**Background**

Clinics far from a blood bank need red cells within the hour. The police and rescue services around them need to see the ground quickly. Both want one electric quadcopter drone for surveillance and medical delivery, which a crew of one or two brings by car and flies from any clearing.

**Goals**

- Carry up to 2 kg: four 350 ml bags of red cells with a cold pack, kept below 10 °C for an hour in air at 35 °C.
- Weigh 8 kg ready to fly, without cargo.
- Cruise without cargo for one hour at about 16 m/s, on an average of 700 W.
- Send a live picture of the ground, from straight below to well ahead.

**Constraints**

- Take off and land within a square of 1.6 m, on grass up to 100 mm tall.
- Survive a touchdown at 1 m/s with full cargo.
- Packed for the car, no single piece may exceed 900 × 600 × 550 mm. The crew sets the craft up with hand tools. Nothing that comes off for transport may fit in a place where it would upset the flight.
- Work outdoors in the wet.
- Use the 44.4 V lithium chargers that the customers already own.
- Someone on the ground must be able to cut all four drives by hand from outside, even if the software has stopped.
- Fifty craft a year. This is a middle-priced professional product: cost matters about as much as flying time.

---

**Ten kilograms in a 1.6 m square**

The brief allows 8 kg plus 2 kg of cargo, so the rotors hold up 98 N in hover. Disc area sets the power. Four 610 mm propellers sweep 1.17 m², and the ideal hover power is 98 × √(98 / (2 × 1.225 × 1.17)) = 573 W. With 500 mm propellers it would be 700 W. With 700 mm ones and the same gaps the craft would use up the whole square. I take 610 mm, with each motor 566 mm from the centre. Neighbouring motors are then 800 mm apart, the discs clear each other by about 190 mm, and the craft covers about 1.41 m each way.

One hour at 700 W needs 700 Wh. A 12-cell pack of 44.4 V and 16 Ah holds 710 Wh and suits the customers' chargers, but it leaves no reserve. I come back to that below.

The motors are bought outrunners of 110 rpm per volt, which drive the propellers directly. I expect the finished craft to be heavier than asked, about 11.25 kg loaded, so I size them for that: 27.6 N each in hover. I estimate 1,270 W at 3,100 rpm. Even if all of it reached the shafts, that is 317 W / 325 rad/s = 0.98 N m each, against 1.2 rated. Full thrust, about 50 N a rotor, takes 1.8 times as much, or 1.8 N m against a peak of 2.5.

Big slow propellers give weak yaw control, so each motor leans 4° about its arm, the way that helps its own reaction torque. In hover that gives 27.6 × sin 4° × 0.566 = 1.1 N m, about as much again as the drag torque. It costs 0.2% of the lift.

The hull stands 9° nose up on its legs, so that it lies level when the craft tilts into cruise.

**Getting it into the car**

At 1.41 m the craft has to come apart or fold. Folding arms stay attached, but each hinge needs a latch that carries full bending on a short lever, and the wires bend at every fold. I let the arms come off whole, with their motors and folded propellers. What remains is 769 × 505 × 499 mm.

At each joint a plug in the arm enters a socket in the hull's spar, and an M42 × 1.5 collar pulls the two faces together. Full thrust bends the joint with 50 N × 229 mm = 11.5 N m. The collar is tightened to 20 N m, which gives about 20 / (0.25 × 0.042) = 1.9 kN. On a ring of 31 by 39.8 mm that keeps the faces shut up to 1.9 kN × 8.0 mm = 15 N m. A collar tightened to less than about 15 N m would let the joint open at full thrust, and a plain pin spanner doesn't show the torque. So the kit holds a torque wrench with a pin-spanner head, set to give 20 N m. An M3 screw then goes down behind the socket's thread, so the collar can't come off. It lies flush only when the collar is within 0.5 mm of home.

A dowel sits 60° to one side for anticlockwise rotors and to the other for clockwise ones, so an arm can't seat in a shoulder of the wrong hand. The dowel stands 7.5 mm proud and the connector's poles overlap by 6 mm, so the arm is clocked before the poles meet.

Spars and arms are bought carbon tube, 35 × 33 mm. Stress is low: 50 N × 296 mm on 883 mm³ is 17 MPa where the spar enters its seat in the shoulder. Stiffness decides, since a 20 × 18 mm tube would be 5.7 times softer. The wires run inside.

For folding, each blade turns on a 6 mm stainless pin held in both hub plates. A 28 g blade, taken at 150 mm radius, pulls 0.8 kN at 4,200 rpm. Each plate takes half. The upper end of the pin is tapped M4, which leaves 15 mm², so the shear there is about 26 MPa. Bending between the plates governs: this pull alone puts about 2 N m on 17 mm³, or 120 MPa. The blade's lift and fatigue at the thread come on top, and have to be worked out. A disc spring holds the blade where it is set, and spinning pulls it straight.

**A shell that carries little**

The skin could be moulded laminate, which is lighter. But a dozen skins each need a mould, and fifty sets a year at a middle price won't pay for them. I print the skins in PA12 powder, mostly with 1.3 mm walls, and paint them. Bonded joints divide hull, hatch and pod so that the pieces fit a printing chamber. This choice costs mass.

Nylon this thin shouldn't carry the battery or the legs, so a keel does. It is a tray of 1.5 mm 6061-T6, cut by laser and folded. Two carbon cross tubes pass through its walls, and printed elbows join them to the four spars. The hull's shoulders hold the outer ends of the spars on bonded seats 35 mm long. Beyond its short lands each spar bore is flared, so elbow and shoulder may lie up to 1.5 mm out of line.

The legs are two bows of 3 mm 7075-T6 sheet, bolted under the keel. Damped struts would soften a landing, but they add joints and seals. The bows flex instead. They hold the pod 160 mm off the ground, clear of the grass.

Turned parts suit the arm joints, and milled ones the motor mounts and hubs. At 100 or 200 of each a year, none of them earns a die.

**Cargo below, battery above**

The pack lies at the centre under the top hatch, between two flared stops. The cargo hangs below it in a pod, in a foam box of about 2 litres: 238 × 122 mm and up to 76 mm deep inside. Two straps hold the box while the lids are off. With 5 mm of foam over 0.13 m², about 26 W leaks in at 35 °C. A 0.4 kg ice pack takes 134 kJ to melt, so it lasts about 1.4 hours.

The camera is fixed in the chin, 22° ahead of straight down in level cruise. Its lens is nominally 100° wide. Turned with that width fore and aft, it sees from behind the vertical to about 70° ahead. A gimbal would steady the picture better, but it adds mass and moving parts in the rain. I rely on electronic stabilisation. A computer in the head sends the picture over the mobile network or a 2.4 GHz radio.

**Power and wires**

A distribution board behind the pack feeds each arm through a 14 AWG pair, with a peak of 30 A an arm. Each speed controller sits in its motor mount, on a thermal pad against the cover. Its supply wires lie in waves in the arm tube, and its phase leads in one turn, so the cover comes down with everything plugged in.

The stop is a 12 mm button in the left flank, about 190 mm from the nearest disc in plan. To reach it from the side, a hand has to pass the 190 mm gap between two discs, which is dangerous while they turn. It turns off transistors in the battery's return and needs no software. A broken switch lead leaves the power on. That is right in the air, but it means the button has to be checked before each flight.

For use while the propellers turn, the crew has a hand-held radio cut-off, which works from outside the discs. Its receiver is a bought remote switch on top of the data radio. Its relay turns off the same transistors, without the flight controller. It is fed from the battery ahead of them, so it stays live and holds them off although every supply on the board dies. It too has to be checked before each flight.

**Assembly and service**

The keel gets its nuts, tubes, elbows and saddles first. The hull sides close on it, and the spars go in through the shoulders. Legs, electronics, pod and head follow. Each arm is built aside, and each propeller is stacked and balanced aside. In the field a pin spanner and a hex key release an arm, and the torque wrench tightens it again. Six screws open the hatch, and eight quarter-turn studs the two cargo lids.

**What holds and what doesn't**

- Cargo: by volume it fits, since four bags and 0.4 kg of ice fill about 1.84 of the 2 litres. Ports and tubes waste room, so real bags have to be tried; if they don't fit, box and pod must grow. Lift is about 200 N against 110 N loaded, 1.8 times, to be tested. Near the end of the pack, at 36 V, the motors can't reach 4,200 rpm, so that margin shrinks. So the flight controller lands the loaded craft at a pack voltage that still leaves it enough lift; tests have to set that voltage, which may cost minutes.
- Cold for an hour: 1.4 hours worked out, to be tested.
- 8 kg ready to fly: missed, at about 9.25 kg. Printed skins and aluminium legs are the reason. Skins and legs of laminate must save the 1.25 kg, with no carbon over the satellite receiver, the modem and the receiver of the radio cut-off, which it would screen; whether they can has to be worked out.
- One hour at 700 W: missed. I expect 800 W empty; whether that gives 16 m/s has to be measured in flight. At that power 710 Wh × 0.8 / 800 W is 43 minutes with a fifth in reserve. With cargo it is about 35. An hour with that reserve takes 800 / 0.8 = 1,000 Wh. At 2.6 kg for 710 Wh, that pack is about 1.1 kg heavier, nearly all that laminate must save, so the hour would come at about 9.1 kg. Will the buyer pay for laminate to get either 8 kg or the hour, or take 9.25 kg and 43 minutes?
- Picture from below to ahead: met by the lens angle, if its width lies fore and aft; steadiness to be tested.
- 1.6 m square: the craft fits, at 1.41 m, if it stands square to the sides. That leaves 95 mm each way for error, and a satellite fix can be a metre or more out. So landing takes the pilot's hand, or guidance by the camera onto a mark, which isn't in the model yet; either has to be proved in flight. Grass of 100 mm: met, 160 mm clear.
- Touchdown at 1 m/s: to be tested. I estimate 172 MPa in the keel, against a yield of 240. Feet that grip take about 7 g, and feet that slide under 3 g.
- Packed size: met, 769 × 505 × 499 mm against 900 × 600 × 550. Hand tools: met, with the torque wrench in the kit. Arms kept out of the wrong shoulders: met.
- Wet: to be tested. Hatch and head have gaskets, and hull, head and pod have drains, but the pod is only splash-proof where the legs pass through it. If water reaches the cargo there, those openings need seals.
- 44.4 V chargers: met. Hand stop without software: met in function, but its place between two turning propellers is a weak spot. While they turn, the radio cut-off stops them from outside the discs. It adds cost, and has to be tested against false signals, which would drop the craft.
- Fifty a year: met with printed skins, with no mould or die beyond a wooden block for forming the foam box; laminate would bring the moulds back. Price: not costed.

Laminate and the larger pack wait for the buyer, and the model that follows has neither. Every test and sum left open above holds up its release, and so does the costing.

design.py (build123d, millimetres) builds the pieces and their assembly, and ends with product, the parts list, where each made piece names the folder of its shop programs. Its other words: bodies: what moves as one, the first standing still; joins: how the copies of a body hold; joints: a tree, each at 0 in the pose drawn; cables: drawn only; order: each copy with the way it comes from, and how far; show: about six seconds of the product at work; yearly: how many are made in a year; spec: the ratings, loads, sizes and flows of such a product; drives: what moves each axis; tools: tool points with their payload; balances: it walks, flies, swims or balances. Part 1 of 4:

FILE: design.py
"""Quadcopter: a whale-shaped hull on two leg bows, four detachable arms with folding propellers, and a cargo pod."""
import functools
import math
from bisect import bisect
from itertools import accumulate

from build123d import *


UP = (Align.CENTER, Align.CENTER, Align.MIN)
DOWN = (Align.CENTER, Align.CENTER, Align.MAX)
CUT = Mode.SUBTRACT
FAR = 400

# ---------------------------------------------------------------- layout
ARM_Z = 350  # arm axes above the floor
TRIM = 9  # the hull stands nose up, so that it lies level in cruise
MOTOR_R = 566  # centre to each motor
CANT = 4  # each motor leans about its arm, to help its own reaction torque in yaw
# name, bearing of the arm, hand (1 anticlockwise from above), bearing of the hub, set of its two blades
ROTORS = [("front right", -45, 1, -70, (5, -5)), ("rear right", -135, -1, -2, (0, 0)), ("rear left", 135, 1, -92, (0, 0)), ("front left", 45, -1, 90, (0, 0))]

# ---------------------------------------------------------------- skin, in the hull's frame
WALL = 1.3
CAP_WALL = 1  # the head's cap is only a fairing
FLOOR = 3
FLANGE = 2.5
SEAM, SEAL_TAPE = 1, 1.5  # gap at head and lids, and the sponge that is squeezed in it
HATCH_SEAM, HATCH_TAPE = 2, 3
SEAL_INSET = 0.3  # the sponge is trimmed just under the skin
COAMING, COAMING_T = 5, 1.6  # stands round the top opening, and leads what passes the seal aft
DRAIN, DRAIN_D, LID_DRAIN = (-248, 8), 3, -110  # where hull and pod are lowest as the craft stands
BELLY = -75
HULL_END = 205
HEAD_SEAM_HALF = 110  # the head's seam parts the hull only; the front shoulders reach past it to their collars
HULL_JOINT = -15  # bonded joint that lets a side fit the printer
# x, half width, keel, crown, fullness above and below, height of the widest line
HULL = [(-346, 4, -17, -9, 2.2, 2.2, -13), (-344, 12, -25, -3, 2.2, 2.2, -14), (-337, 24, -37, 7, 2.2, 2.2, -15), (-321, 37, -50, 20, 2.2, 2.3, -16),
        (-297, 49, -62, 32, 2.3, 2.4, -17), (-262, 61, -75, 45, 2.3, 2.5, -18), (-217, 72, -85, 59, 2.4, 2.7, -18), (-143, 85, -94, 78, 2.4, 3, -17),
        (-70, 93, -99, 93, 2.4, 3, -16), (0, 98, -103, 104, 2.4, 3, -15), (70, 100, -107, 112, 2.4, 3, -15), (150, 101, -113, 117, 2.4, 2.8, -15),
        (208, 100, -116, 116, 2.4, 2.6, -15), (252, 96, -109, 111, 2.4, 2.6, -18), (283, 91, -103, 102, 2.3, 2.6, -24), (311, 85, -97, 89, 2.2, 2.5, -32),
        (338, 76, -90, 68, 2.1, 2.5, -40), (362, 66, -82, 39, 1.9, 2.4, -45), (380, 56, -75, 13, 1.8, 2.4, -47), (394, 47, -69, -8, 1.8, 2.3, -47),
        (410, 34, -63, -26, 2, 2.2, -47), (420, 21, -58, -35, 2.2, 2.2, -47), (425, 10, -55, -39, 2.2, 2.2, -47)]
POD = [(-318, 3, -111, -106, 2, 2.2, -108), (-312, 12, -117, -102, 2, 2.2, -108), (-300, 22, -124, -98, 2, 2.3, -107), (-275, 37, -135, -91, 2, 2.4, -105),
       (-244, 51, -146, -83, 2, 2.5, -104), (-205, 64, -156, -74, 2, 2.7, -105), (-165, 75, -165, -66, 2.2, 3, -107), (-85, 85, -178, -61, 2.2, 3.2, -110),
       (-19, 87, -183, -60, 2.2, 3.2, -112), (49, 86, -180, -60, 2.2, 3.2, -112), (102, 83, -170, -60, 2.2, 3.2, -110), (145, 73, -159, -62, 2.1, 2.9, -108),
       (172, 58, -149, -68, 2, 2.5, -108), (188, 41, -137, -78, 2, 2.2, -108), (196, 22, -125, -91, 2, 2.2, -108), (199, 5, -112, -104, 2, 2.2, -108)]
# the pod's throat runs up to the section of the head, and a bevel cuts it back toward the front leg
THROAT = [(92, 86, -146, -30, 2.4, 2.6, -84), (135, 89, -143, -20, 2.4, 2.7, -70), (165, 92, -134, 10, 2.4, 2.7, -50), (190, 97, -123, 40, 2.4, 2.6, -28),
          (205, 100, -116, 60, 2.4, 2.6, -15), (212, 101, -114, 66, 2.4, 2.6, -11)]
THROAT_BEVEL = [(106, -67, -75), (132, -83, -106), (200, -90, -75)]
# along the arm, half width, half height
SHOULDER = [(80, 54, 38), (120, 44, 33), (160, 34, 28), (200, 26, 23.5), (250, 21, 20.5), (305, 19.5, 19.5)]
SHOULDER_END = SHOULDER[-1][0]
SHOULDER_SEAT = 35  # length of the spar's seat in its tip
SHOULDER_BLEND = 22
# seams as seen from the side: x, z, radius
TOP_SEAM = [(-360, -18, 0), (-300, -9, 60), (-248, 17, 200), (-170, 50, 200), (-107, 62, 500), (-6, 68, 800), (135, 70, 24), (138, 140, 0), (-360, 140, 0)]
HATCH_END = 137  # where that seam passes the key's holes
LID_SEAM = [(220, -139, 0), (-128, -139, 120), (-197, -109, 80), (-246, -104, 40), (-330, -134, 0), (-330, -220, 0), (220, -220, 0)]
LID_STEP = [(23, -120, 0), (23, -153, 8), (-41, -153, 3), (-41, -230, 0), (230, -230, 0), (230, -120, 0)]
TAIL_SEAM = -220  # hatch and tail cover are bonded here, and lift off as one
POD_JOINT = 58  # bonded joint that lets the pod fit the printer
COVER_GAP = 0.6
END_FLANGE, JOINT_FLANGE = 7, 2  # width and thickness at the bonded joints of hatch and pod
LID_RIBS, LIMBER_D = (-50, 38, 80), 5
ROOF_RIBS = (-60, 20, 112)  # the straps pull the cargo up against them
PORT_AT, PORT_TURN, PORT_D, PORT_PLUG = (-119, -82.4, -117), 7, 20, (24, 4)  # for the lead of a payload, on the right flank
VENT, VENT_D = (175, 30), (4, 12)  # the barometer breathes through the pod
# openings as seen from above, one half: x, y
TOP_OPENING = [(126, 66), (20, 68), (-78, 58), (-100, 50), (-226, 48), (-262, 44), (-322, 20)]
BAY_FRONT_OPENING = [(166, 20), (146, 34), (133, 36)]
BAY_REAR_OPENING = [(-140, 58), (-200, 48), (-222, 28), (-280, 16)]
# cover screws: x, y, face of the boss, length
TOP_SCREWS = [(113, 70, 68.5, 20), (-88, 55, 62, 12), (-238, 44, 18, 20)]
# quarter-turn studs of the lids: x, y, face of the boss
LID_STUDS = [(46, 77, -138), (138, 44, -138), (-64, 77, -138)]
SIDE_STUD = (-230, 39.5, -115)  # x, face of its lug, z
STUD_D, STUD_HEAD, STUD_GRIP, RECEPTACLE = 4, (6.2, 1.8), 13, (7, 9)
SCOOP, SCOOP_PROUD = (30, 5), 1.5  # the lens-shaped hollow round each stud: length and radius, and how far its axis lies off the skin
DISH = (30, 1.2)  # the round hollow at each front screw of the hatch: radius of its ball, and depth
BOSS_D, INSERT_BOSS_D, INSERT_BOSS_H, DIMPLE_D, INSERT_GRIP = 9.5, 12, 7.5, 7, 4
HEAD_SCREWS = [(-97, 4), (97, 4), (0, -111)]  # y, z
HEAD_LOBE, HEAD_GROOVE, HEAD_PAD = 7.5, 6.5, 4
BROW_SCREW, BROW_BOSS = (36, 98), (12, 5, 11)  # y, z of two more, put in from the hatch; width of their bosses, and length in hull and cap
KEY_HOLE = 8  # for those screws and their key, under the hatch's front edge
BLISTER_END, GROOVE_END = 164, 300
BULKHEAD_T, HEAD_RIM, HEAD_LAND = 3, 9, 8
HEAD_SPIGOT = 1.5  # the side lands enter hull and cap so far, and locate them
BULKHEAD_SCREW = (84, -24)  # y, z; keeps the bulkhead on while the cap is off
BULKHEAD_BAND, BULKHEAD_WINDOW = (-66, -20), (-39, 76, 24)  # the band across it, from and to; z, width and height of its window
CAP_START = HULL_END + 2 * SEAM + BULKHEAD_T
HEAD_DRAIN = (CAP_START + FLANGE + 2, 10)  # x, y; where the head is lowest, on each side of the bottom groove, for what seeps in between hull and pod
PEGS, POD_PEG = [(-92, -35), (-90, 15)], (-77, -112)  # y, z
SLOT_PLAY, HEAD_HOLE = 1.2, 4.8  # of two pegs or spigots the second goes into a slot

# ---------------------------------------------------------------- keel, spars and battery
TUBE_D, TUBE_WALL = 35, 1  # stock carbon tube
BOND = 0.4  # on the diameter, for epoxy
SPAR_LAND, SPAR_FLARE = 12, 36.2  # beyond its lands in elbow and shoulder a spar lies in epoxy paste, so that the two may be 1.5 out of line
CROSS_X = 105  # each cross tube meets its two spars here
ELBOW_D, ELBOW_SEAT, ELBOW_ARM, ELBOW_PORT = 40, 8.5, 38, 18
ELBOW_FLANGE, ELBOW_PEG = (44, 2), (24, 4)  # the peg clocks it on the keel's wall: distance from the tube's axis, diameter
END_FLOAT = 2  # no tube bottoms in an elbow
SPAR_L = round(SHOULDER_END - CROSS_X * math.sqrt(2) - ELBOW_SEAT - END_FLOAT)
CROSS_L = 2 * (CROSS_X - ELBOW_SEAT - END_FLOAT)
KEEL_T, KEEL_R, KEEL_HALF = 1.5, 4, 58.5
KEEL_FLAT = KEEL_HALF - KEEL_T - KEEL_R
KEEL_Z = BELLY + FLOOR
KEEL_TOP = KEEL_Z + KEEL_T
KEEL_AFT, KEEL_FORE = -141, 132  # ends of its walls
KEEL_PLAN = [(148, 36, 6), (KEEL_FORE, 48, 0), (KEEL_FORE, KEEL_FLAT, 0), (KEEL_AFT, KEEL_FLAT, 0), (KEEL_AFT, 50, 0), (-152, 43, 0), (-220, 43, 6)]
FORE_WALL, AFT_WALL = 9, 42  # tops of its walls over the cross tubes
KEEL_SIDE = [(KEEL_FORE, FORE_WALL, 16), (78, FORE_WALL, 10), (62, 0, 10), (-56, 0, 10), (-82, AFT_WALL, 16), (-128, AFT_WALL, 16), (KEEL_AFT, -45, 20)]
KEEL_WINDOWS = [(0, -31, 44, 44), (-100, -36, 44, 44), (102, -52, 42, 14), (-48, -32, 36, 36), (48, -32, 36, 36)]  # x, z, length, height
KEEL_FLOOR_WINDOWS = [(19, 0, 56, 62), (-116, 0, 24, 58), (116, 0, 24, 62), (-35, 0, 24, 34), (-173, 0, 72, 34)]
# the hull's floor is thin where nothing bears on it: x from, x to, y from, y to
FLOOR_POCKETS = [(-212, -176, 3, 34), (-160, -70, 3, 32), (-62, -28, 3, 50), (-12, 22, 3, 50), (-62, -20, 56, 76)]
# a rib crosses the floor ahead of the keel; water passes on the middle line, and the looms in a notch: y, height
FLOOR_RIB_X, FLOOR_RIB = 153, [(4, 0), (10, 18), (57, 18), (60, 6), (68, 6), (71, 18), (100, 18), (100, 0)]
BATTERY, BATTERY_HANDLE = (160, 108, 84), (20, 96, 26)
BATTERY_PAD = (24, 80, 10)
BATTERY_PAD_X = 64
BATTERY_Z = KEEL_TOP + BATTERY_PAD[2]
STRAP_X, STRAP_W, STRAP_T, STRAP_Z = 38, 20, 1, -62
STOP_X = BATTERY[0] / 2 + 1
STOP_W, STOP_FOOT, STOP_H, STOP_R, STOP_CORNER, STOP_STUD = 48, 20, 28, 1.5, 5, (94, 16)
STOP_FLARE = (13, 30)  # length and angle of the lead-in
SADDLE_T, SADDLE_WING, SADDLE_WEB = 2, 14, 3  # a saddle lies on both walls with its wings, and its web fits between them
CRADLE_T, CRADLE_END, CRADLE_RISE = 1.6, 6, 9  # its cradle is bonded on a cross tube: wall, length beyond its ribs, and start above the axis

# ---------------------------------------------------------------- legs
LEG_T, LEG_R = 3, 15
LEG_FLAT, LEG_SLOPE, LEG_ANGLE = 66, 210, 50
FRONT_LEG = dict(root=(27, 105), knee=(217, 263), foot=286, bolts=66)
REAR_LEG = dict(root=(-153, -69), knee=(-346, -301), foot=-287, bolts=-105)
LEG_BOLT_PITCH, LEG_BOLT_Y = 54, 46
LEG_WINDOW, LEG_DOUBLER, DOUBLER_PLAY = (30, 60), (72, 14), 0.3
SHOE = (28, 6, 10)
TONGUE = (24, 7)
LEG_MID = LEG_R + LEG_T / 2
FOOT_Y = LEG_FLAT + LEG_MID + LEG_SLOPE * math.cos(math.radians(LEG_ANGLE))
KNEE_Z = BELLY - LEG_T / 2 - LEG_MID - LEG_SLOPE * math.sin(math.radians(LEG_ANGLE))

# ---------------------------------------------------------------- arm joint, along the arm from the shoulder's tip
COLLAR_D, COLLAR_START, COLLAR_END, COLLAR_SKIRT, COLLAR_BORE, COLLAR_RELIEF = 48, 1.5, 41.5, 45, 35.4, 43
THREAD_D, THREAD_P, THREAD_START = 42, 1.5, 22
COLLAR_BAND = (42.4, 15)  # bore and start of the thick wall behind its thread
SPANNER_HOLE = (5.2, 18.5)  # diameter and place, underneath, for a pin spanner DIN 1810 B 45-50
LOCK_AT, LOCK_L, LOCK_PITCH, LOCK_TURNS = 20, 6, 0.5, 7  # an M3 set screw on top goes down behind the socket's thread
LOCK_LAND = (COLLAR_D - 2 * LOCK_L, 17)  # where it bears: diameter and start
SOCKET_FACE, SOCKET_BORE, SOCKET_WEB, SOCKET_NECK, SOCKET_RIM, SOCKET_SHANK = 32, 30, (3, 6), 34, (39, 2), 57
SHANK_D, SHANK_BORE = 32.7, 30.6
SPIGOT_D, PLUG_NOSE, PLUG_WEB, PLUG_BORE, PLUG_FLANGE, PLUG_BACK, PLUG_END = 29.9, 12, 3, 25, 39.8, 38, 100
LEAD_IN = 0.8
SEAL_AT, SEAL_GROOVE = 22, (27.6, 2)
DOWEL_R, DOWEL_D, DOWEL_L, DOWEL_SEAT, DOWEL_HOLE = 17.5, 2.5, 12, 4.5, 8
DOWEL_TURN = 60  # from the underside, to one side for each hand of rotor, so that no arm goes into the wrong shoulder
CONNECTOR_D, CONNECTOR_BACK, CONNECTOR_KEY = 16, 26, (3, 9.5)
CONNECTOR_NOSE, CONNECTOR_FLANGE, CONNECTOR_MATES = 12.6, (20, 2), 6  # the dowel is in its hole before the poles meet
# rivets: place along the arm, degrees from the underside
SHOULDER_RIVETS, ARM_RIVETS = [(-50, -110), (-50, 110)], [(68, -62), (68, 62), (94, -37)]
RIVET_HOLE, RIVET_SEAT = 3.1, 20
ARM_L = 171

# ---------------------------------------------------------------- motor mount, from where the motor's axis crosses the arm's
MOUNT_D, MOUNT_TOP, MOUNT_BOTTOM, MOUNT_ROUND = 80, 11, -9.5, 4
POCKET_D, POCKET_TOP, POCKET_R = 76, 8.5, 3.5
SLEEVE_D, SLEEVE_BORE, SLEEVE_ROOT, SLEEVE_END = 39, 35.15, -41, -96
BORE_FLOOR = SHOULDER_END + PLUG_BACK + ARM_L - MOTOR_R
BORE_RELIEF = (25, -47)
MOUNT_RIVET = -72  # under the sleeve; it sets the motor's cant on the tube
BELL_ROOM, BELL_SLOPE = 46, 6
NECK_R, UNDER_SLOPE = 6.5, (-40, -10)  # the underside rises at 45 degrees to this x, z
SCALLOP_X, SCALLOP_R = -88, 20
EAR_L, EAR_Y, EAR_H, EAR_R = 14, 27.5, 12, 2.2
CLAMP_SCREW = (-88, 23.5)  # 0.4 N m, while the epoxy in the sleeve sets
SLIT, SLIT_END, SLIT_SAW, SLIT_Y = 1.5, -75, 40, 15
WIRE_WAY_D, PHASE_HOLE = 11, (0, -29.4, 11)
MOTOR_PCD, COVER_PCD, COVER_BOSS, COVER_T = 35, 71, 8, 1.5
COVER_THREAD, COVER_DRILL = 7, 10
GASKET_T, GASKET_GAP, COVER_LAND = 1, 0.7, 5.4  # the cover's screws clamp four lands, and the sponge is squeezed between
CORNERS = (45, 135, 225, 315)
ESC_D, ESC_T, ESC_SCREW_Y, ESC_STANDOFF = 61, 1.6, 26, 4
ESC_TAB = (34, 33.5)  # width and reach of the tab that carries two more capacitors
ESC_PAD = (44, 38, 3)
ESC_Z = MOUNT_BOTTOM - COVER_T + ESC_STANDOFF
PHASE_BORES = [(-3, -1.2), (0, 2.2), (3, -1.2)]
MR30, MR30_POLES, MR30_AT = (10.4, 5.2, 21), (-3.2, 0, 3.2), (0, -17, 0.3)  # the motor's plug, mated
CUSHION = (10, 8, 6)
SERVICE_LOOP, LOOP_RADII = (-20.7, 5.8), (8.8, 11.4, 14)  # the plug's three leads lie in one turn beside it
ESC_SUPPLY = [(-26.5, 4.5), (-26.5, -4.5)]
ESC_SIGNAL = (-25.4, -10.6)
ESC_PHASES = [(-12.6, -18.2), (0, -18.2), (12.6, -18.2)]

# ---------------------------------------------------------------- motor and propeller
MOTOR_D, BAND_D, BAND = 81, 80, (8.5, 22)
MOTOR_SEAT, SHAFT_D = 38, 10
STATOR_D, STACK, SLOTS, POLES = 72, (11, 21), 36, 42
BEARING_D, BEARING_W, BEARING_Z = 19, 5, (2.5, 21.5)
HUB_PCD, HUB_SINK, PIVOT_R = 21, 6.72, 26.5
HUB_LOW_T, HUB_GAP, HUB_TOP_T = 6, 10, 4
HUB_BOSS_D, HUB_END_D, HUB_WAIST = 30, 20, 12
HUB_POST, POST_SEAT = (3.2, 6), 2
ROOT_D, ROOT_T, ROOT_BORE = 24, 7.5, 6.05
PIVOT_BORE, PIVOT_D, PIVOT_HEAD, PIVOT_THREAD, PIVOT_DRILL = 6, 5.97, (9, 2), 8, 10  # the pin lies in reamed holes of both plates
PIVOT_TOP = HUB_GAP + HUB_TOP_T
WASHER, DISC_SPRING = (6.2, 14, 1), (6.2, 12.5, 0.35)
# from the pivot: x, leading edge y, trailing edge y, leading edge z, trailing edge z, thickness
BLADE = [(5, 9, -9, 0, -0.5, 5.6), (13, 10.5, -11, 0.5, -1, 5.6), (23, 13, -16, 2, -5.5, 5.4), (34, 16, -24, 3, -12, 5), (50, 19, -31, 3, -16, 4.5), (90, 20, -34, 2, -14, 4),
         (150, 18, -29, 0.5, -9, 3.4), (210, 13, -22, -1, -6, 2.6), (250, 8, -17, -2, -5, 2.1), (264, 5, -15, -2.5, -5, 2), (271, 0, -15, -7, -8.5, 2.2), (278, -8, -16, -15, -15.5, 2.2)]
TRAILING_EDGE = 0.5
FOLD = (109, 113)  # back to the hub's base, forward to a post

# ---------------------------------------------------------------- electrics and cargo
PDB = (104, 84, 1.6)
PDB_X, PDB_HOLES, PDB_STANDOFF = -174, (40, 36), 10
PDB_Z = KEEL_Z + PDB_STANDOFF
TAIL_FLANGE_END = PDB_X - PDB[0] / 2 - 3  # the flange along the tail's keel stops short of the board
BATTERY_LEAD = (34, 0)  # where the pigtail of the battery's socket is soldered in
SOCKET_X, SOCKET_EAR = -119, (16, 9, 2.5)  # back of that socket on its saddle; y of its screws, width and thickness of its ears
ARM_SOCKETS = [(26, -31), (12, -31), (12, 31), (26, 31)]
PDB_SOCKETS = {"autopilot supply": (-4, -36), "computer": (-20, -36), "autopilot signals": (-6, 36), "radio": (-26, -12), "receiver": (-39, 13), "main switch": (47, 27), "beacon": (-45, -19), "cut-off": (-26, 2)}
XT120, XT120_POLES = (23, 11, 15), (5.5, -5.5)
XT30, XT30_POLES = (13.6, 5.2, 9), (-4.2, 0.8, 4.8)
XT120_HOLE, XT30_HOLE = 5.2, 2
POD_SCREWS = [(-168, 26), (-20, 26), (138, 26)]
BEACON_WAY = (140, 0, 5)
DECK, DECK_X, DECK_Z, DECK_HOLES = (72, 56, 1.5), -260, -30, [(-232, 22), (-288, 22)]
SWITCH_AT, SWITCH_LEAN, SWITCH_D, SWITCH_DEPTH = (8, 98, 5), 3, 12, 23  # in the waist of the left flank, 195 from the nearest blade tips
RADIO, RADIO_X = (52, 34, 14), -262
RECEIVER = (36, 22, 8)
CUT_OFF = (40, 24, 14)  # receiver of the hand-held radio cut-off, on top of the data radio
GNSS, GNSS_X, GNSS_TOP, GNSS_HOLES, GNSS_SEAT = (46, 46, 12), 167, 111, 17, 115.5
FORE_SHELF, SHELF_T, SHELF_HALF = -58, 2.2, 36
SHELF_RIB, CHEEK, CHEEK_END, CHEEK_T = -101, (77, -22), 326, 2  # its rib and its cheeks leave the bulkhead close to the screws
AUTOPILOT, AUTOPILOT_X, DAMPER, DAMPER_AT = (46, 80, 18), 112, (20, 20, 2), (12, 29)
COMPUTER, COMPUTER_X, COMPUTER_HOLES = (90, 64, 28), 268, (40, 27)
FAN = (40, 40, 10)
MODEM, MODEM_X = (30, 44, 9), 341
CAMERA, CAMERA_SINK, LENS_D, WINDOW_D = 22, 4, 10, 16
CHIN_AT, CHIN_SLOPE = (392, 0, -69.7), 22  # from here the camera sees the ground, from straight below to far ahead
LINER_X, LINER_W, LINER_T, LINER_TOP, LINER_KEEL = -5, 132, 5, -82, -168.5
LINER_ARC, LINER_FLAT, LINER_R = (420, 15), 6, 8  # its floor follows the pod: radius and half angle, a flat, and the inner radius of each corner
LINER_HALF = (LINER_ARC[0] - LINER_R - LINER_T) * math.sin(math.radians(LINER_ARC[1])) + LINER_FLAT * math.cos(math.radians(LINER_ARC[1])) + LINER_R + LINER_T
LINER_PLAY = 1.5
CARGO_STRAP_X, STRAP_BAR, STRAP_LAP = 85, 4, 100
LENS_WALL = 2
LENS, BEACON, BEACON_X, BEACON_Z = (32, 96), (22, 44, 4), -22, -172
CONTACT, CONTACT_X, CONTACT_Z, CONTACT_PAD = (6, 12, 9), 127, -142.5, 3  # sprung pins feed the beacon, so that its lid comes right off
AERIAL_AT, AERIAL_LEAN, AERIAL_SWIVEL, AERIAL_BEND = (-264, 48, -57), (17, 10), (-90, 160), (65, 45)
AERIAL_SINK, AERIAL_BOSS = 2, (15, 7)
KNUCKLE_AT, KNUCKLE_R, WHIP_L, PANEL_NUT = 26, 5.6, 100, 1.8
STALK_AT, STALK_LEAN = (-210, -55, -72), 27


# ================================================================ frames
def polar(radius, degrees):
    return radius * math.cos(math.radians(degrees)), radius * math.sin(math.radians(degrees))


def both(points):
    """Each point and its mirror image across the centre plane."""
    return [(p[0], side * p[1], *p[2:]) for p in points for side in (-1, 1)]


def round_trip(half):
    return [*half, *((p[0], -p[1], *p[2:]) for p in reversed(half))]


BODY = Pos(0, 0, ARM_Z) * Rot(0, -TRIM, 0)
ARMS = [Pos(0, 0, ARM_Z) * Rot(0, 0, r[1]) for r in ROTORS]
JOINTS = [arm * Pos(SHOULDER_END, 0, 0) * Rot(0, 90, 0) for arm in ARMS]
TUBES = [joint * Rot(0, 0, r[2] * CANT) for joint, r in zip(JOINTS, ROTORS)]
MOUNTS = [arm * Pos(MOTOR_R, 0, 0) * Rot(r[2] * CANT, 0, 0) for arm, r in zip(ARMS, ROTORS)]
MOTORS = [mount * Pos(0, 0, MOUNT_TOP) for mount in MOUNTS]
BELLS = [motor * Rot(0, 0, r[3] - r[1]) for motor, r in zip(MOTORS, ROTORS)]
HUBS = [bell * Pos(0, 0, MOTOR_SEAT) for bell in BELLS]
PIVOTS = [hub * Rot(0, 0, end) * Pos(PIVOT_R, 0, HUB_LOW_T) for hub in HUBS for end in (0, 180)]
FLIP = Rot(180, 0, 0)
FORWARD = Rot(0, 90, 0)


def in_hull(x, z):
    """A point beside the standing craft, in the hull's frame."""
    p = (BODY.inverse() * Pos(x, 0, z)).position
    return p.X, p.Z


CROSS_HOLES = [in_hull(x, ARM_Z) for x in (CROSS_X, -CROSS_X)]
PEG_HOLES = [in_hull(way * (CROSS_X - ELBOW_PEG[0]), ARM_Z) for way in (1, -1)]


def rivets(stations, radius):
    """Rivets in a tube's wall, heads outward, in the frame of an arm joint."""
    return [Pos(0, 0, along) * Rot(0, 0, turn) * Pos(radius, 0, 0) * FORWARD for along, turn in stations]


def aerial_seat(side):
    x, y, z = AERIAL_AT
    return Pos(x, side * y, z) * Rot(side * AERIAL_LEAN[1], AERIAL_LEAN[0], 0) * FLIP * Pos(0, 0, -AERIAL_SINK)


STALK_SEAT = Pos(*STALK_AT) * Rot(-STALK_LEAN, 0, 0) * FLIP
SWITCH_SEAT = Pos(*SWITCH_AT) * Rot(SWITCH_LEAN - 90, 0, 0)
PORT_SEAT = Pos(*PORT_AT) * Rot(0, 0, -PORT_TURN) * Rot(90, 0, 0)
CAMERA_SEAT = Pos(*CHIN_AT) * Rot(0, 180 - CHIN_SLOPE, 0)


# ================================================================ lofted bodies
def section(row, count=16):
    """A smooth closed outline across x, through points at even steps; it starts on the left flank."""
    x, half, keel, crown, full_top, full_low, mid = row
    fine = []
    for k in range(801):
        high, full = (keel - mid, full_low) if k < 400 else (crown - mid, full_top)
        cos, sin = polar(1, 180 * k / 800)
        fine.append(Vector(x, -half * round(abs(sin), 12) ** (2 / full), mid + high * abs(cos) ** (2 / full)))
    run = [0, *accumulate((b - a).length for a, b in zip(fine, fine[1:]))]
    spots = [(bisect(run, s := run[-1] * k / count) - 1, s) for k in range(1, count)]
    right = [fine[0], *(fine[i] + (fine[i + 1] - fine[i]) * ((s - run[i]) / (run[i + 1] - run[i])) for i, s in spots), fine[-1]]
    left = [Vector(x, -p.Y, p.Z) for p in right[-2:0:-1]]
    points = left[count // 2:] + right + left[:count // 2]
    return Wire([Edge.make_spline(points, periodic=True, parameters=list(range(2 * count + 1)))])


def even(rows, count):
    """Rows at gentle steps, closer toward the ends, on curves through the given ones that never overshoot them."""
    steps = [math.hypot(b[0] - a[0], max(abs(v - u) for u, v in zip(a[1:4], b[1:4]))) for a, b in zip(rows, rows[1:])]
    rates = [[(v - u) / h for u, v in zip(a, b)] for a, b, h in zip(rows, rows[1:], steps)]
    slopes = [rates[0], *([2 * p * q / (p + q) if p * q > 0 else 0 for p, q in zip(a, b)] for a, b in zip(rates, rates[1:])), rates[-1]]
    out = []
    for i in range(count):
        share, k = i / (count - 1), 0
        s = sum(steps) * (share - 0.08 * math.sin(2 * math.pi * share))
        while k < len(steps) - 1 and s > steps[k]:
            s, k = s - steps[k], k + 1
        t, h = s / steps[k], steps[k]
        out.append([(1 + 2 * t) * (1 - t) ** 2 * a + t * (1 - t) ** 2 * h * p + t * t * (3 - 2 * t) * b + t * t * (t - 1) * h * q for a, b, p, q in zip(rows[k], rows[k + 1], slopes[k], slopes[k + 1])])
    return out


def inset(rows, wall):
    """The rows of the room inside a wall; tips too slim for a room stay solid."""
    out = []
    for before, row, after in zip([rows[0], *rows], rows, [*rows[1:], rows[-1]]):
        half, keel, crown = (wall * math.hypot(1, (after[i] - before[i]) / (after[0] - before[0])) for i in (1, 2, 3))
        inner = [row[0], row[1] - half, row[2] + keel, row[3] - crown, *row[4:]]
        if inner[1] > 12 and min(inner[3] - inner[6], inner[6] - inner[2]) > 5:
            out.append(inner)
    return out


def body(rows, wall=0, count=36):
    """The right half of a smooth body along x, or of the room inside its wall."""
    rows = even(rows, count)
    return Solid.make_loft([section(row) for row in (inset(rows, wall) if wall else rows)]).split(Plane.XZ, Keep.TOP)


def hollowed(outside, room):
    """Half a shell: the skins of a half body and of the room in it, joined by their rim in the centre plane."""
    middle = lambda f: f.geom_type == GeomType.PLANE and abs(f.center().Y) < 1e-4 and abs(f.normal_at().Y) > 0.99
    rim = outside.faces().filter_by(middle)[0].cut(*room.faces().filter_by(middle))
    return Solid(Shell([*(f for f in outside.faces() + room.faces() if not middle(f)), *rim.faces()]))


def row_at(rows, x):
    rows = even(rows, 200)
    a, b = next((a, b) for a, b in zip(rows, rows[1:]) if b[0] > x)
    return [u + (v - u) * (x - a[0]) / (b[0] - a[0]) for u, v in zip(a, b)]


def hull_face(x, less):
    """The hull's section at x, drawn in by so much."""
    row = row_at(HULL, x)
    return Face(section([x, row[1] - less, row[2] + less, row[3] - less, *row[4:]]))


def shoulder(arm, wall):
    rows = [(r, wide - wall, high - wall) for r, wide, high in SHOULDER]
    whole = Solid.make_loft([Wire([Edge.make_ellipse(wide + 0.01, high, Plane((r, 0, 0), (0, 1, 0), (1, 0, 0)))]) for r, wide, high in rows])
    if wall:
        whole = whole.split(Plane.YZ.offset(SHOULDER_END - SHOULDER_SEAT), Keep.BOTTOM)
    return whole.moved(BODY.inverse() * arm).split(Plane.XZ.offset(10), Keep.TOP)


@functools.cache
def flank(wall):
    """The right half of the hull with its two blended shoulders, or of the room inside."""
    with BuildPart() as half:
        add(body(HULL, wall))
        for arm in ARMS[:2]:
            add(shoulder(arm, wall))
        roots = [e for e in half.edges() if e.length > 200 and e.bounding_box().max.Y < -30 and e.bounding_box().min.Y > -125]
        fillet(roots, SHOULDER_BLEND + wall)
    return half.part


@functools.cache
def pod_flank(wall):
    """The right half of the pod with its throat, or of the room inside."""
    a, b, c = map(Vector, THROAT_BEVEL)
    bevel = Plane(a, z_dir=(b - a).cross(c - a)).offset(-wall)
    with BuildPart() as half:
        add(body(POD, wall, 28))
        add(body(THROAT, wall, 10).split(bevel, Keep.BOTTOM))
        split(bisect_by=Plane.XY.offset(BELLY - wall), keep=Keep.BOTTOM)
        split(bisect_by=Plane.YZ.offset(HULL_END - (FLANGE if wall else 0)), keep=Keep.BOTTOM)
    return half.part


def rounded(points):
    """A flat face through (x, y, corner radius)."""
    face = Face(Wire.make_polygon([p[:2] for p in points]))
    for x, y, radius in points:
        if radius:
            face = face.fillet_2d(radius, [face.vertices().sort_by_distance((x, y, 0))[0]])
    return face if face.normal_at().Z > 0 else -face


def zone(seam, grow=0):
    """All that lies within a seam, across the hull but short of the arms."""
    with BuildPart() as prism:
        with BuildSketch(Plane.XZ):
            add(rounded(seam))
            if grow:
                offset(amount=grow, kind=Kind.INTERSECTION)
        extrude(amount=110, both=True)
    return prism.part


def post(x, y, z0, z1, d):
    return Solid.make_cylinder(d / 2, abs(z1 - z0), Plane((x, y, min(z0, z1))))


def rod(place, d, start, end):
    """A cylinder on the z axis of a place."""
    return post(0, 0, start, end, d).moved(place)


def block(x0, x1, y0, y1, z0, z1):
    return Solid.make_box(x1 - x0, y1 - y0, z1 - z0, Plane((x0, y0, z0)))


def slotted(place, d, start, end):
    """A hole on the z axis of a place, with play along its x axis."""
    with BuildPart() as hole:
        with BuildSketch(Plane.XY.offset(start)):
            SlotOverall(d + SLOT_PLAY, d)
        extrude(amount=end - start)
    return hole.part.moved(place)


def head_screw(y, z):
    return Pos(0, y, z) * FORWARD * Rot(0, 0, 90)


BROW_SEATS = [head_screw(y, z) for _, y, z in both([(0, *BROW_SCREW)])]


def brow_boss(start, end):
    """On the right; it runs up into the skin."""
    (y, z), width = BROW_SCREW, BROW_BOSS[0]
    with BuildPart() as boss:
        with BuildSketch(Plane.YZ.offset(start)):
            with Locations((-y, z + width)):
                SlotCenterToCenter(2 * width, width, rotation=90)
        extrude(amount=end - start)
    return boss.part


def insert_hole(place, d=3, deep=INSERT_GRIP, room=6):
    """For a heat-set insert whose face lies at a place, with room for the screw's tip."""
    return turned((0, 0.01), (d + 1, 0.01), (d + 1, -deep), (d + 0.3, -deep), (d + 0.3, -room), (0, -room)).solid().moved(place)


def top_opening(grow=0):
    with BuildSketch() as plan:
        add(rounded(round_trip([(x, y, 8) for x, y in TOP_OPENING])))
        if grow:
            offset(amount=grow)
        with Locations(*both([s[:2] for s in TOP_SCREWS])):
            Circle(INSERT_BOSS_D / 2 + 1 - grow, mode=CUT)
    return plan.sketch


def bay_openings():
    with BuildSketch() as plan:
        with Locations((LINER_X, 0)):
            RectangleRounded(2 * (LINER_HALF + LINER_PLAY), LINER_W + 2 * LINER_PLAY, LINER_PLAY)
        for opening in (BAY_FRONT_OPENING, BAY_REAR_OPENING):
            add(rounded(round_trip([(x, y, 4) for x, y in opening])))
    return plan.sketch


# ================================================================ hull
@functools.cache
def hull_side():
    """The right side, from the tail to the head's seam."""
    joints = [BODY.inverse() * joint for joint in JOINTS[:2]]
    rivet_seats = [joint * place for joint in joints for place in rivets(SHOULDER_RIVETS, RIVET_SEAT)]
    side_screw, gnss = head_screw(*HEAD_SCREWS[0]), [(GNSS_X + way * GNSS_HOLES, -GNSS_HOLES) for way in (-1, 1)]
    bulkhead_screw, jack = head_screw(-BULKHEAD_SCREW[0], BULKHEAD_SCREW[1]), aerial_seat(-1)
    with BuildPart() as frame:  # the flange of the bonded joint
        add(block(HULL_JOINT - FLANGE, HULL_JOINT + FLANGE, -FAR, 1, -FAR, FAR))
        extrude(hull_face(HULL_JOINT, 11), amount=10, both=True, mode=CUT)
        add(block(-FAR, FAR, -KEEL_HALF - 2, 2, -FAR, FAR), mode=CUT)
    with BuildPart() as room:
        add(flank(WALL))
        split(bisect_by=Plane.XY.offset(KEEL_Z), keep=Keep.TOP)
        split(bisect_by=Plane.YZ.offset(HULL_END - FLANGE), keep=Keep.BOTTOM)
        add(zone(TOP_SEAM, FLANGE), mode=CUT)
        add(frame.part, mode=CUT)
        with BuildSketch(Plane.YZ.offset(FLOOR_RIB_X)):
            Polygon(*((-y, KEEL_Z + high) for y, high in FLOOR_RIB), align=None)
        extrude(amount=FLANGE, mode=CUT)
        bosses = [*(post(x, -y, z - INSERT_BOSS_H, z + 10, INSERT_BOSS_D) for x, y, z, _ in TOP_SCREWS), *(post(x, -y, -FAR, DECK_Z, 8) for x, y in DECK_HOLES),
                  *(post(x, y, GNSS_TOP, FAR, 9) for x, y in gnss), rod(side_screw, 12, HULL_END - 13, FAR), rod(bulkhead_screw, 9, HULL_END - 8, FAR),
                  brow_boss(HULL_END - BROW_BOSS[1], FAR),
                  rod(jack, AERIAL_BOSS[0] + 2, -FLANGE, 20), *(rod(place, BOSS_D, -4, 4) for place in rivet_seats)]
        add([*bosses, block(-FAR, TAIL_FLANGE_END, -FLANGE, 1, -FAR, -56), block(100, FAR, -JOINT_FLANGE, 1, GNSS_TOP + 0.5, FAR)], mode=CUT)  # and flanges along the tail's keel and the crown
    with BuildPart() as blister:  # holds the insert of the head's side screw
        with BuildSketch(Plane.XZ):
            with BuildLine():
                Spline((HEAD_LOBE, HULL_END), (0.8 * HEAD_LOBE, BLISTER_END + 14), (1, BLISTER_END), tangents=((0, -1), (-1, -0.6)))
                Polyline((1, BLISTER_END), (0, BLISTER_END), (0, HULL_END), (HEAD_LOBE, HULL_END))
            make_face()
        revolve(axis=Axis.Z)
    with BuildPart() as coaming:
        extrude(top_opening(COAMING_T), amount=FAR / 4, both=True)
        add(zone(TOP_SEAM, 1), mode=Mode.INTERSECT)
        add(zone(TOP_SEAM, -COAMING), mode=CUT)
        split(bisect_by=Plane.XZ, keep=Keep.TOP)
    with BuildPart() as skin:
        add(flank(0))
        split(bisect_by=Plane.XY.offset(BELLY), keep=Keep.TOP)
        add(block(HULL_END, HULL_END + FAR, -HEAD_SEAM_HALF, 1, -FAR, FAR), mode=CUT)
        add(zone(TOP_SEAM), mode=CUT)
    with BuildPart() as side:
        add(hollowed(skin.part, room.part))
        add([blister.part.moved(side_screw), coaming.part, rod(jack, AERIAL_BOSS[0], -AERIAL_BOSS[1], 0)])
        add(rod(BROW_SEATS[0], KEY_HOLE + 2 * COAMING_T, HATCH_END - COAMING, HATCH_END + 1))  # leads water round the key's hole
        extrude(Pos(0, 0, DECK_Z + 6) * top_opening(), amount=FAR, mode=CUT)
        with BuildPart(mode=CUT):  # the way in from the head
            extrude(hull_face(HULL_END - 1, HEAD_RIM), amount=FLANGE, both=True)
            split(bisect_by=Plane.XY.offset(BELLY + HEAD_RIM), keep=Keep.TOP)
            add([rod(side_screw, 2 * HEAD_LOBE + 2, 0, FAR), rod(bulkhead_screw, 2 * HEAD_LOBE + 3, 0, FAR), brow_boss(0, FAR)], mode=CUT)
        seats = [*(post(x, -y, z, z + 12, BOSS_D + 0.6) for x, y, z, _ in TOP_SCREWS), *(post(x, y, GNSS_SEAT, FAR, 6.5) for x, y in gnss),
                 rod(jack, 12, 0, 20), rod(jack, 10.5, -20, -FLANGE), *(rod(joint, TUBE_D + BOND, -SOCKET_SHANK, 1) for joint in joints),
                 *(rod(joint, SPAR_FLARE, -SOCKET_SHANK, -SHOULDER_SEAT - 1) for joint in joints),
                 *(rod(place, 6.8, 0, 4) for place in rivet_seats), rod(side_screw, HEAD_LAND + 0.5, HULL_END - HEAD_SPIGOT, FAR)]
        add(seats, mode=CUT)
        holes = [*(insert_hole(Pos(x, -y, z)) for x, y, z, _ in TOP_SCREWS), *(insert_hole(Pos(x, -y, DECK_Z)) for x, y in DECK_HOLES),
                 insert_hole(side_screw * Pos(0, 0, HULL_END - HEAD_SPIGOT), 4, 6, 9), insert_hole(bulkhead_screw * Pos(0, 0, HULL_END)),
                 *(post(x, y, GNSS_TOP - 1, FAR, 3.4) for x, y in gnss), *(post(x, -y, BELLY - 1, KEEL_TOP, 3.6) for x, y in POD_SCREWS),
                 post(*BEACON_WAY[:2], BELLY - 1, KEEL_TOP, BEACON_WAY[2]), post(DRAIN[0], -DRAIN[1], BELLY - 1, KEEL_TOP, DRAIN_D),
                 rod(jack, 6.5, -FLANGE - 1, 1), *(rod(place, RIVET_HOLE + 0.1, -4, 1) for place in rivet_seats),
                 post(VENT[0], -VENT[1], BELLY - 1, KEEL_TOP, VENT_D[0]), rod(BROW_SEATS[0], HEAD_HOLE, GNSS_X, FAR), rod(BROW_SEATS[0], KEY_HOLE, 0, GNSS_X)]
        add(holes, mode=CUT)
        with BuildSketch(Plane.XY.offset(KEEL_Z)):  # the front doubler locates the side on the keel, and the rear one sets it straight
            for leg, play in ((FRONT_LEG, 0), (REAR_LEG, SLOT_PLAY)):
                with Locations((leg["bolts"], -LEG_BOLT_Y)):
                    SlotOverall(LEG_DOUBLER[0] + DOUBLER_PLAY + play, LEG_DOUBLER[1] + DOUBLER_PLAY)
        extrude(amount=-FLOOR, mode=CUT)
        with BuildSketch(Plane.XY.offset(KEEL_Z)):
            for x0, x1, y0, y1 in FLOOR_POCKETS:
                with Locations((x0, -y1)):
                    RectangleRounded(x1 - x0, y1 - y0, 4, align=(Align.MIN, Align.MIN))
        extrude(amount=WALL - FLOOR, mode=CUT)
    return side.part


def peg(y, z, x=HULL_JOINT):
    return Pos(x, y, z) * FORWARD


@functools.cache
def make_hull_front_right():
    with BuildPart() as hull:
        add(hull_side())
        split(bisect_by=Plane.YZ.offset(HULL_JOINT), keep=Keep.TOP)
        add([rod(peg(y, z), 3, -3, 1) for y, z in PEGS])
    return hull.part


@functools.cache
def hull_rear():
    with BuildPart() as hull:
        add(hull_side())
        split(bisect_by=Plane.YZ.offset(HULL_JOINT), keep=Keep.BOTTOM)
        add([rod(peg(*PEGS[0]), 3.4, -3.5, 1), slotted(peg(*PEGS[1]), 3.4, -3.5, 1)], mode=CUT)
    return hull.part


def make_hull_rear_right():
    with BuildPart() as hull:
        add(hull_rear())
        add(rod(STALK_SEAT, 8, -6, -1))
        add(rod(STALK_SEAT, 4.1, -7, 5), mode=CUT)
    return hull.part


def mirrored(part, keep=False):
    """The left-hand piece, or with keep both halves as one."""
    with BuildPart() as other:
        add(part)
        mirror(about=Plane.XZ, mode=Mode.ADD if keep else Mode.REPLACE)
    return other.part


def make_hull_front_left():
    with BuildPart() as hull:
        add(mirrored(make_hull_front_right()))
        add(rod(SWITCH_SEAT, SWITCH_D + 7, -FLANGE, 0))  # seat of the main switch
        add([rod(SWITCH_SEAT, SWITCH_D + 3, 0, 5), rod(SWITCH_SEAT, SWITCH_D + 0.3, -FLANGE - 1, 1)], mode=CUT)
        add(slotted(head_screw(*HEAD_SCREWS[1]), HEAD_LAND + 0.5, HULL_END - HEAD_SPIGOT, HULL_END + 1), mode=CUT)
    return hull.part


def make_hull_rear_left():
    return mirrored(hull_rear())


def cover_half(skin, seam, gap, fasteners, hole, extras=()):
    """Half a cover: the skin within a seam, with a boss and a dimple for each fastener (the face of its boss, and its grip)."""
    with BuildPart() as room:
        add(skin(WALL))
        add([*(rod(place, BOSS_D, 0, 60) for place, _ in fasteners), *extras], mode=CUT)
    with BuildPart() as within:
        add(zone(seam, -gap))
        add([rod(place, BOSS_D, 0, 10) for place, _ in fasteners])
    with BuildPart() as cover:
        add(hollowed(skin(0), room.part))
        add(within.part, mode=Mode.INTERSECT)
        for place, grip in fasteners:
            add([rod(place, hole, -1, grip + 1), rod(place, DIMPLE_D, grip, grip + 30)], mode=CUT)
    return cover.part


@functools.cache
def top_covers():
    with BuildPart() as flanges:
        add(block(TAIL_SEAM - JOINT_FLANGE, TAIL_SEAM + JOINT_FLANGE, -FAR, 1, -FAR, FAR))
        extrude(hull_face(TAIL_SEAM, END_FLANGE), amount=10, both=True, mode=CUT)
        add(zone(TOP_SEAM, -COAMING - 1.5), mode=Mode.INTERSECT)
    screws, (ball, deep) = [(Pos(x, -y, z), length - INSERT_GRIP) for x, y, z, length in TOP_SCREWS], DISH
    at, normal = flank(0).find_intersection_points(Axis(screws[0][0]))[-1]
    dish, back = (Solid.make_sphere(ball + grow, Plane(at + normal * (ball - deep))) for grow in (0, WALL))
    with BuildPart() as covers:
        add(cover_half(flank, TOP_SEAM, HATCH_SEAM, screws, 3.4, [flanges.part, back]))
        add(dish, mode=CUT)
    return covers.part


def make_top_hatch():
    with BuildPart() as hatch:
        add(top_covers())
        split(bisect_by=Plane.YZ.offset(TAIL_SEAM), keep=Keep.TOP)
        mirror(about=Plane.XZ)
    return hatch.part


def make_tail_cover():
    with BuildPart() as cover:
        add(top_covers())
        split(bisect_by=Plane.YZ.offset(TAIL_SEAM), keep=Keep.BOTTOM)
        mirror(about=Plane.XZ)
    return cover.part


def seal(skin, seam, thick, opening, screws, holes=()):
    """Sponge laid on the flange round an opening and trimmed; it hugs the cover's bosses."""
    with BuildPart() as tape:
        add(zone(seam))
        add(zone(seam, -thick), mode=CUT)
        add(skin(SEAL_INSET), mode=Mode.INTERSECT)
        extrude(opening, amount=FAR, both=True, mode=CUT)
        add([*(post(x, -y, z - 20, z + 20, BOSS_D - 0.6) for x, y, z, *_ in screws), *holes], mode=CUT)
        mirror(about=Plane.XZ)
    return tape.part


def make_hatch_seal():
    return seal(flank, TOP_SEAM, HATCH_TAPE, top_opening(COAMING_T + 0.2), TOP_SCREWS, [rod(BROW_SEATS[0], KEY_HOLE + 2 * (COAMING_T + 0.2), 0, FAR)])


# ================================================================ head
BULKHEAD_SEATS = [head_screw(side * BULKHEAD_SCREW[0], BULKHEAD_SCREW[1]) for side in (-1, 1)]
HEAD_SPIGOTS = (HEAD_SPIGOT, HEAD_SPIGOT, 0)


def head_lobes(x0, x1, radius):
    return [rod(head_screw(y, z), 2 * r, x0, x1) for (y, z), r in zip(HEAD_SCREWS, (radius, radius, radius - 2))]


def camera_room(grow, start, end):
    half = CAMERA / 2 + grow
    return block(-half, half, -half, half, start, end).moved(CAMERA_SEAT)


def make_head_cap():
    with BuildPart() as room:
        add(body(HULL, CAP_WALL))
        split(bisect_by=Plane.YZ.offset(CAP_START + FLANGE), keep=Keep.TOP)
        add([rod(head_screw(y, z), 2 * (HEAD_GROOVE + WALL), 0, GROOVE_END) for y, z in HEAD_SCREWS], mode=CUT)
        add([camera_room(2 * WALL, -12, 5), brow_boss(0, CAP_START + BROW_BOSS[2])], mode=CUT)
    with BuildPart() as cap:
        add(hollowed(body(HULL).split(Plane.YZ.offset(CAP_START), Keep.TOP), room.part))
        with BuildPart(mode=CUT):
            extrude(hull_face(CAP_START + 1, HEAD_RIM), amount=FLANGE, both=True)
            add([*(rod(head_screw(y, z), 2 * (HEAD_GROOVE + WALL) + 1, 0, FAR) for y, z in HEAD_SCREWS), brow_boss(0, FAR)], mode=CUT)
        add(head_lobes(CAP_START, CAP_START + HEAD_PAD, HEAD_LOBE)[::2])
        add([rod(head_screw(y, z), 2 * HEAD_GROOVE, CAP_START + HEAD_PAD, GROOVE_END) for y, z in HEAD_SCREWS], mode=CUT)  # a groove lets the key reach each screw
        add([rod(head_screw(y, z), HEAD_HOLE, HULL_END, CAP_START + HEAD_PAD + 1) for y, z in HEAD_SCREWS], mode=CUT)
        add([rod(head_screw(*HEAD_SCREWS[0]), HEAD_LAND + 0.5, HULL_END, CAP_START + HEAD_SPIGOT), insert_hole(BROW_SEATS[0] * Pos(0, 0, CAP_START) * FLIP, 4, 6, 9)], mode=CUT)
        add([camera_room(0.3, -13, -CAMERA_SINK), rod(CAMERA_SEAT, LENS_D + 2, -5, 1), rod(CAMERA_SEAT, WINDOW_D + 0.4, -1.3, 2)], mode=CUT)  # the camera's pocket and window
        add(post(HEAD_DRAIN[0], -HEAD_DRAIN[1], -FAR, HEAD_SCREWS[2][1], DRAIN_D), mode=CUT)
        split(bisect_by=Plane.XZ, keep=Keep.TOP)
        mirror(about=Plane.XZ)
        add(slotted(head_screw(*HEAD_SCREWS[1]), HEAD_LAND + 0.5, HULL_END, CAP_START + HEAD_SPIGOT), mode=CUT)
    return cap.part


def make_head_gasket():
    """Lies flat: x is the hull's y, and y its z."""
    flat = Plane.YZ.offset(HULL_END)
    with BuildPart() as gasket:
        with BuildSketch():
            add(flat.to_local_coords(hull_face(HULL_END, 0.6)))
            add(flat.to_local_coords(hull_face(HULL_END, HEAD_RIM - 1)), mode=CUT)
            for (y, z), radius in zip(HEAD_SCREWS, (HEAD_LOBE, HEAD_LOBE, HEAD_LOBE - 2)):
                with Locations((y, z)):
                    Circle(radius)
                    Circle(HEAD_LAND / 2 + 0.1, mode=CUT)
        extrude(amount=SEAL_TAPE)
    return gasket.part

def make_head_bulkhead():
    """The ring between the two lines of the head's seam. A rib and two cheeks carry its shelf straight to the screws."""
    back, front = HULL_END + SEAM, CAP_START - SEAM
    root, tip = (Vector(x, SHELF_HALF - 1, FORE_SHELF - SHELF_T / 2) for x in (front, CHEEK_END))
    with BuildPart() as bulkhead:
        extrude(hull_face(back, 0), amount=BULKHEAD_T, dir=(1, 0, 0))
        add(head_lobes(back, front, HEAD_LOBE))
        with BuildPart(mode=CUT):
            extrude(hull_face(back, 11), amount=10, both=True)
            add(block(0, FAR, -FAR, FAR, *BULKHEAD_BAND), mode=CUT)
            add(block(0, FAR, -12, 12, -FAR, FORE_SHELF), mode=CUT)
        add([rod(seat, BROW_BOSS[0], back, front) for seat in BROW_SEATS])
        for seat, spigot in [*zip((head_screw(y, z) for y, z in HEAD_SCREWS), HEAD_SPIGOTS), *((seat, 0) for seat in BROW_SEATS)]:  # the screws clamp these lands, not the gaskets
            add(rod(seat, HEAD_LAND, HULL_END - spigot, CAP_START + spigot))
            add(rod(seat, HEAD_HOLE, 0, FAR), mode=CUT)
        for seat in BULKHEAD_SEATS:
            add([rod(seat, 14, back, front), rod(seat, HEAD_LAND, HULL_END, front)])
            add(rod(seat, 3.4, 0, FAR), mode=CUT)
        with BuildSketch(Plane.YZ.offset(back)):
            with Locations((0, BULKHEAD_WINDOW[0])):
                RectangleRounded(*BULKHEAD_WINDOW[1:], 6)
        extrude(amount=BULKHEAD_T, mode=CUT)
        with BuildSketch(Plane.XY.offset(FORE_SHELF)):
            add(rounded(round_trip([(front, SHELF_HALF, 0), (CHEEK_END, SHELF_HALF, 0), (358, 22, 4)])))
            with Locations((COMPUTER_X, 0)):
                with GridLocations(2 * COMPUTER_HOLES[0], 2 * COMPUTER_HOLES[1], 2, 2):
                    Circle(1.7, mode=CUT)
        extrude(amount=-SHELF_T)
        with BuildSketch(Plane.XZ):
            Polygon((front, FORE_SHELF - 1), (front, SHELF_RIB), (354, FORE_SHELF - 5), (354, FORE_SHELF - 1), align=None)
        extrude(amount=SHELF_T / 2, both=True)
        with BuildPart():
            extrude(Face(Wire.make_polygon([root, tip, Vector(front, *CHEEK)])), amount=CHEEK_T / 2, both=True)
            mirror(about=Plane.XZ)
    return bulkhead.part


# ================================================================ pod
def stud_seats(side):
    """Where the lids' bosses meet the pod, with z toward the studs' heads; the last is on the flank."""
    x, y, z = SIDE_STUD
    return [*(Pos(x, side * y, z) * FLIP for x, y, z in LID_STUDS), Pos(x, side * y, z) * Rot(-side * 90, 0, 0)]


CARGO_STRAPS = (LINER_X - CARGO_STRAP_X, LINER_X + CARGO_STRAP_X)
BAY_EDGE, BAY_Z = LINER_W / 2 + LINER_PLAY, LID_SEAM[0][1]


@functools.cache
def pod_side():
    seats, (x, y, z) = stud_seats(-1), SIDE_STUD
    with BuildPart() as room:
        add(pod_flank(WALL))
        add(zone(LID_SEAM, FLANGE), mode=CUT)
        add([rod(seat, INSERT_BOSS_D, -RECEPTACLE[1] - 2, 5) for seat in seats[:-1]], mode=CUT)
        add([post(x, -y, BELLY - 3.5, 0, 11) for x, y in POD_SCREWS], mode=CUT)
        add(rod(head_screw(*HEAD_SCREWS[2]), 11, HULL_END - 11, FAR), mode=CUT)
        add([block(at - 1, at + 1, -LINER_W / 2 + 8, 1, LINER_TOP, 0) for at in ROOF_RIBS], mode=CUT)
        add(block(POD_JOINT - JOINT_FLANGE, POD_JOINT + JOINT_FLANGE, -FAR, -BAY_EDGE - 2, -FAR, 0), mode=CUT)
    with BuildPart() as side:
        add(hollowed(pod_flank(0) - zone(LID_SEAM), room.part))
        with BuildPart(mode=CUT):
            extrude(bay_openings(), amount=-FAR)
            add(zone(LID_SEAM, FLANGE + 1), mode=Mode.INTERSECT)
        add(block(x - 6, x + 6, -y, -y + RECEPTACLE[1] + 2, z - 6, z + 11.5))  # lug for the rear lid's side stud
        add([rod(seat, BOSS_D + 0.6, 0, 6) for seat in seats[:-1]], mode=CUT)
        add([rod(seat, RECEPTACLE[0] + BOND, -RECEPTACLE[1], 1) for seat in seats], mode=CUT)
        for leg in (FRONT_LEG, REAR_LEG):  # the leg bows pass through its top
            add(block(leg["root"][0] - 1, leg["root"][1] + 1, -FAR, 1, BELLY - LEG_T - 3.2, 0), mode=CUT)
        with BuildSketch(Plane.XY.offset(BAY_Z)):  # slots for the cargo straps and the beacon's contact
            with Locations(*((at, -BAY_EDGE - STRAP_BAR - STRAP_T) for at in CARGO_STRAPS)):
                Rectangle(STRAP_W + 2, 2 * STRAP_T)
            with Locations((CONTACT_X, 0)):
                Rectangle(CONTACT[0] + BOND, CONTACT[1] + BOND)
        extrude(amount=FLANGE, mode=CUT)
        add([post(x, -y, BELLY - 5, 0, 3.4) for x, y in POD_SCREWS], mode=CUT)
        add([post(*BEACON_WAY[:2], BELLY - 5, 0, BEACON_WAY[2]), post(VENT[0], -VENT[1], BELLY - 5, 0, VENT_D[0])], mode=CUT)
        add(insert_hole(head_screw(*HEAD_SCREWS[2]) * Pos(0, 0, HULL_END), 4, 6, 9), mode=CUT)
    return side.part


def make_pod():
    with BuildPart() as pod:
        add(pod_side())
        split(bisect_by=Plane.YZ.offset(POD_JOINT), keep=Keep.BOTTOM)
        add(rod(peg(*POD_PEG, POD_JOINT), 3.4, -3.5, 1), mode=CUT)
        mirror(about=Plane.XZ)
        add(slotted(peg(*POD_PEG, POD_JOINT) * Rot(0, 0, 90), 3.4, -3.5, 1), mode=CUT)
        add(rod(PORT_SEAT, PORT_PLUG[0] + 1, -FLANGE - 1, 0))
        add(rod(PORT_SEAT, PORT_D, -6, 3), mode=CUT)
    return pod.part


def make_pod_nose():
    with BuildPart() as nose:
        add(pod_side())
        split(bisect_by=Plane.YZ.offset(POD_JOINT), keep=Keep.TOP)
        add(rod(peg(*POD_PEG, POD_JOINT), 3, -3, 1))
        mirror(about=Plane.XZ)
    return nose.part


def make_port_plug():
    wide, high = PORT_PLUG
    return turned((0, -5), (PORT_D - 2, -5), (PORT_D + 0.3, -4), (PORT_D + 0.3, 0), (wide, 0), (wide, 0.4 * high), (0.85 * wide, 0.8 * high), (0.5 * wide, high), (0, high))


def lens_room(grow, top=BEACON_Z):
    return block(BEACON_X - LENS[0] / 2 - grow, BEACON_X + LENS[0] / 2 + grow, -LENS[1] / 2 - grow, 1, -FAR, top)


def scoop(seat, grow=0):
    """A spindle that lies fore and aft on the skin, where a stud comes through it."""
    at, normal = pod_flank(0).find_intersection_points(Axis(seat))[-1]
    half, radius = SCOOP[0] / 2 + 2 * grow, SCOOP[1] + grow
    with BuildPart() as spindle:
        with BuildSketch():
            with BuildLine():
                ThreePointArc((-half, 0), (0, radius), (half, 0))
                Line((half, 0), (-half, 0))
            make_face()
        revolve(axis=Axis.X)
    return spindle.part.moved(Plane(at + normal * SCOOP_PROUD, Vector(1, 0, 0) - normal * normal.X, normal).location * Rot(90, 0, 0))


@functools.cache
def pod_lids():
    seats, lead_z = stud_seats(-1), BEACON_Z - BEACON[2] / 2
    with BuildPart() as ribs:
        add([block(at - WALL / 2, at + WALL / 2, -FAR, 1, -FAR, LINER_KEEL + 10) for at in LID_RIBS])
        extrude(Plane.XZ * Pos(LINER_X, 0) * liner_outline(2 * STRAP_T + 1), amount=FAR, both=True, mode=CUT)
    lamp = lens_room(2, BEACON_Z + WALL)
    cheek = block(CONTACT_X - CONTACT[0] / 2, CONTACT_X + CONTACT[0] / 2, -CONTACT[1] / 2, -3, -FAR, CONTACT_Z - CONTACT_PAD)
    ledge = block(LID_STUDS[2][0], LID_STEP[0][0] + 10, -FAR, -LID_STUDS[2][1], BAY_Z - SEAM - FLANGE, 0)  # stiffens the rear lid's two fingers
    with BuildPart() as lids:
        add(cover_half(pod_flank, LID_SEAM, SEAM, [(seat, STUD_GRIP) for seat in seats], STUD_D + 0.5, [ribs.part, lamp, cheek, ledge, *(scoop(seat, WALL) for seat in seats)]))
        add([scoop(seat) for seat in seats], mode=CUT)
        add([lens_room(0.2), post(LID_DRAIN, 0, -FAR, LINER_KEEL, DRAIN_D), rod(head_screw(0, lead_z), 2.4, BEACON_X, BEACON_X + LENS[0])], mode=CUT)
        add([rod(head_screw(0, row_at(POD, at)[2] + WALL + LIMBER_D / 2 + 0.5), LIMBER_D, at - 1, at + 1) for at in LID_RIBS], mode=CUT)  # for water and the beacon's lead
    return lids.part
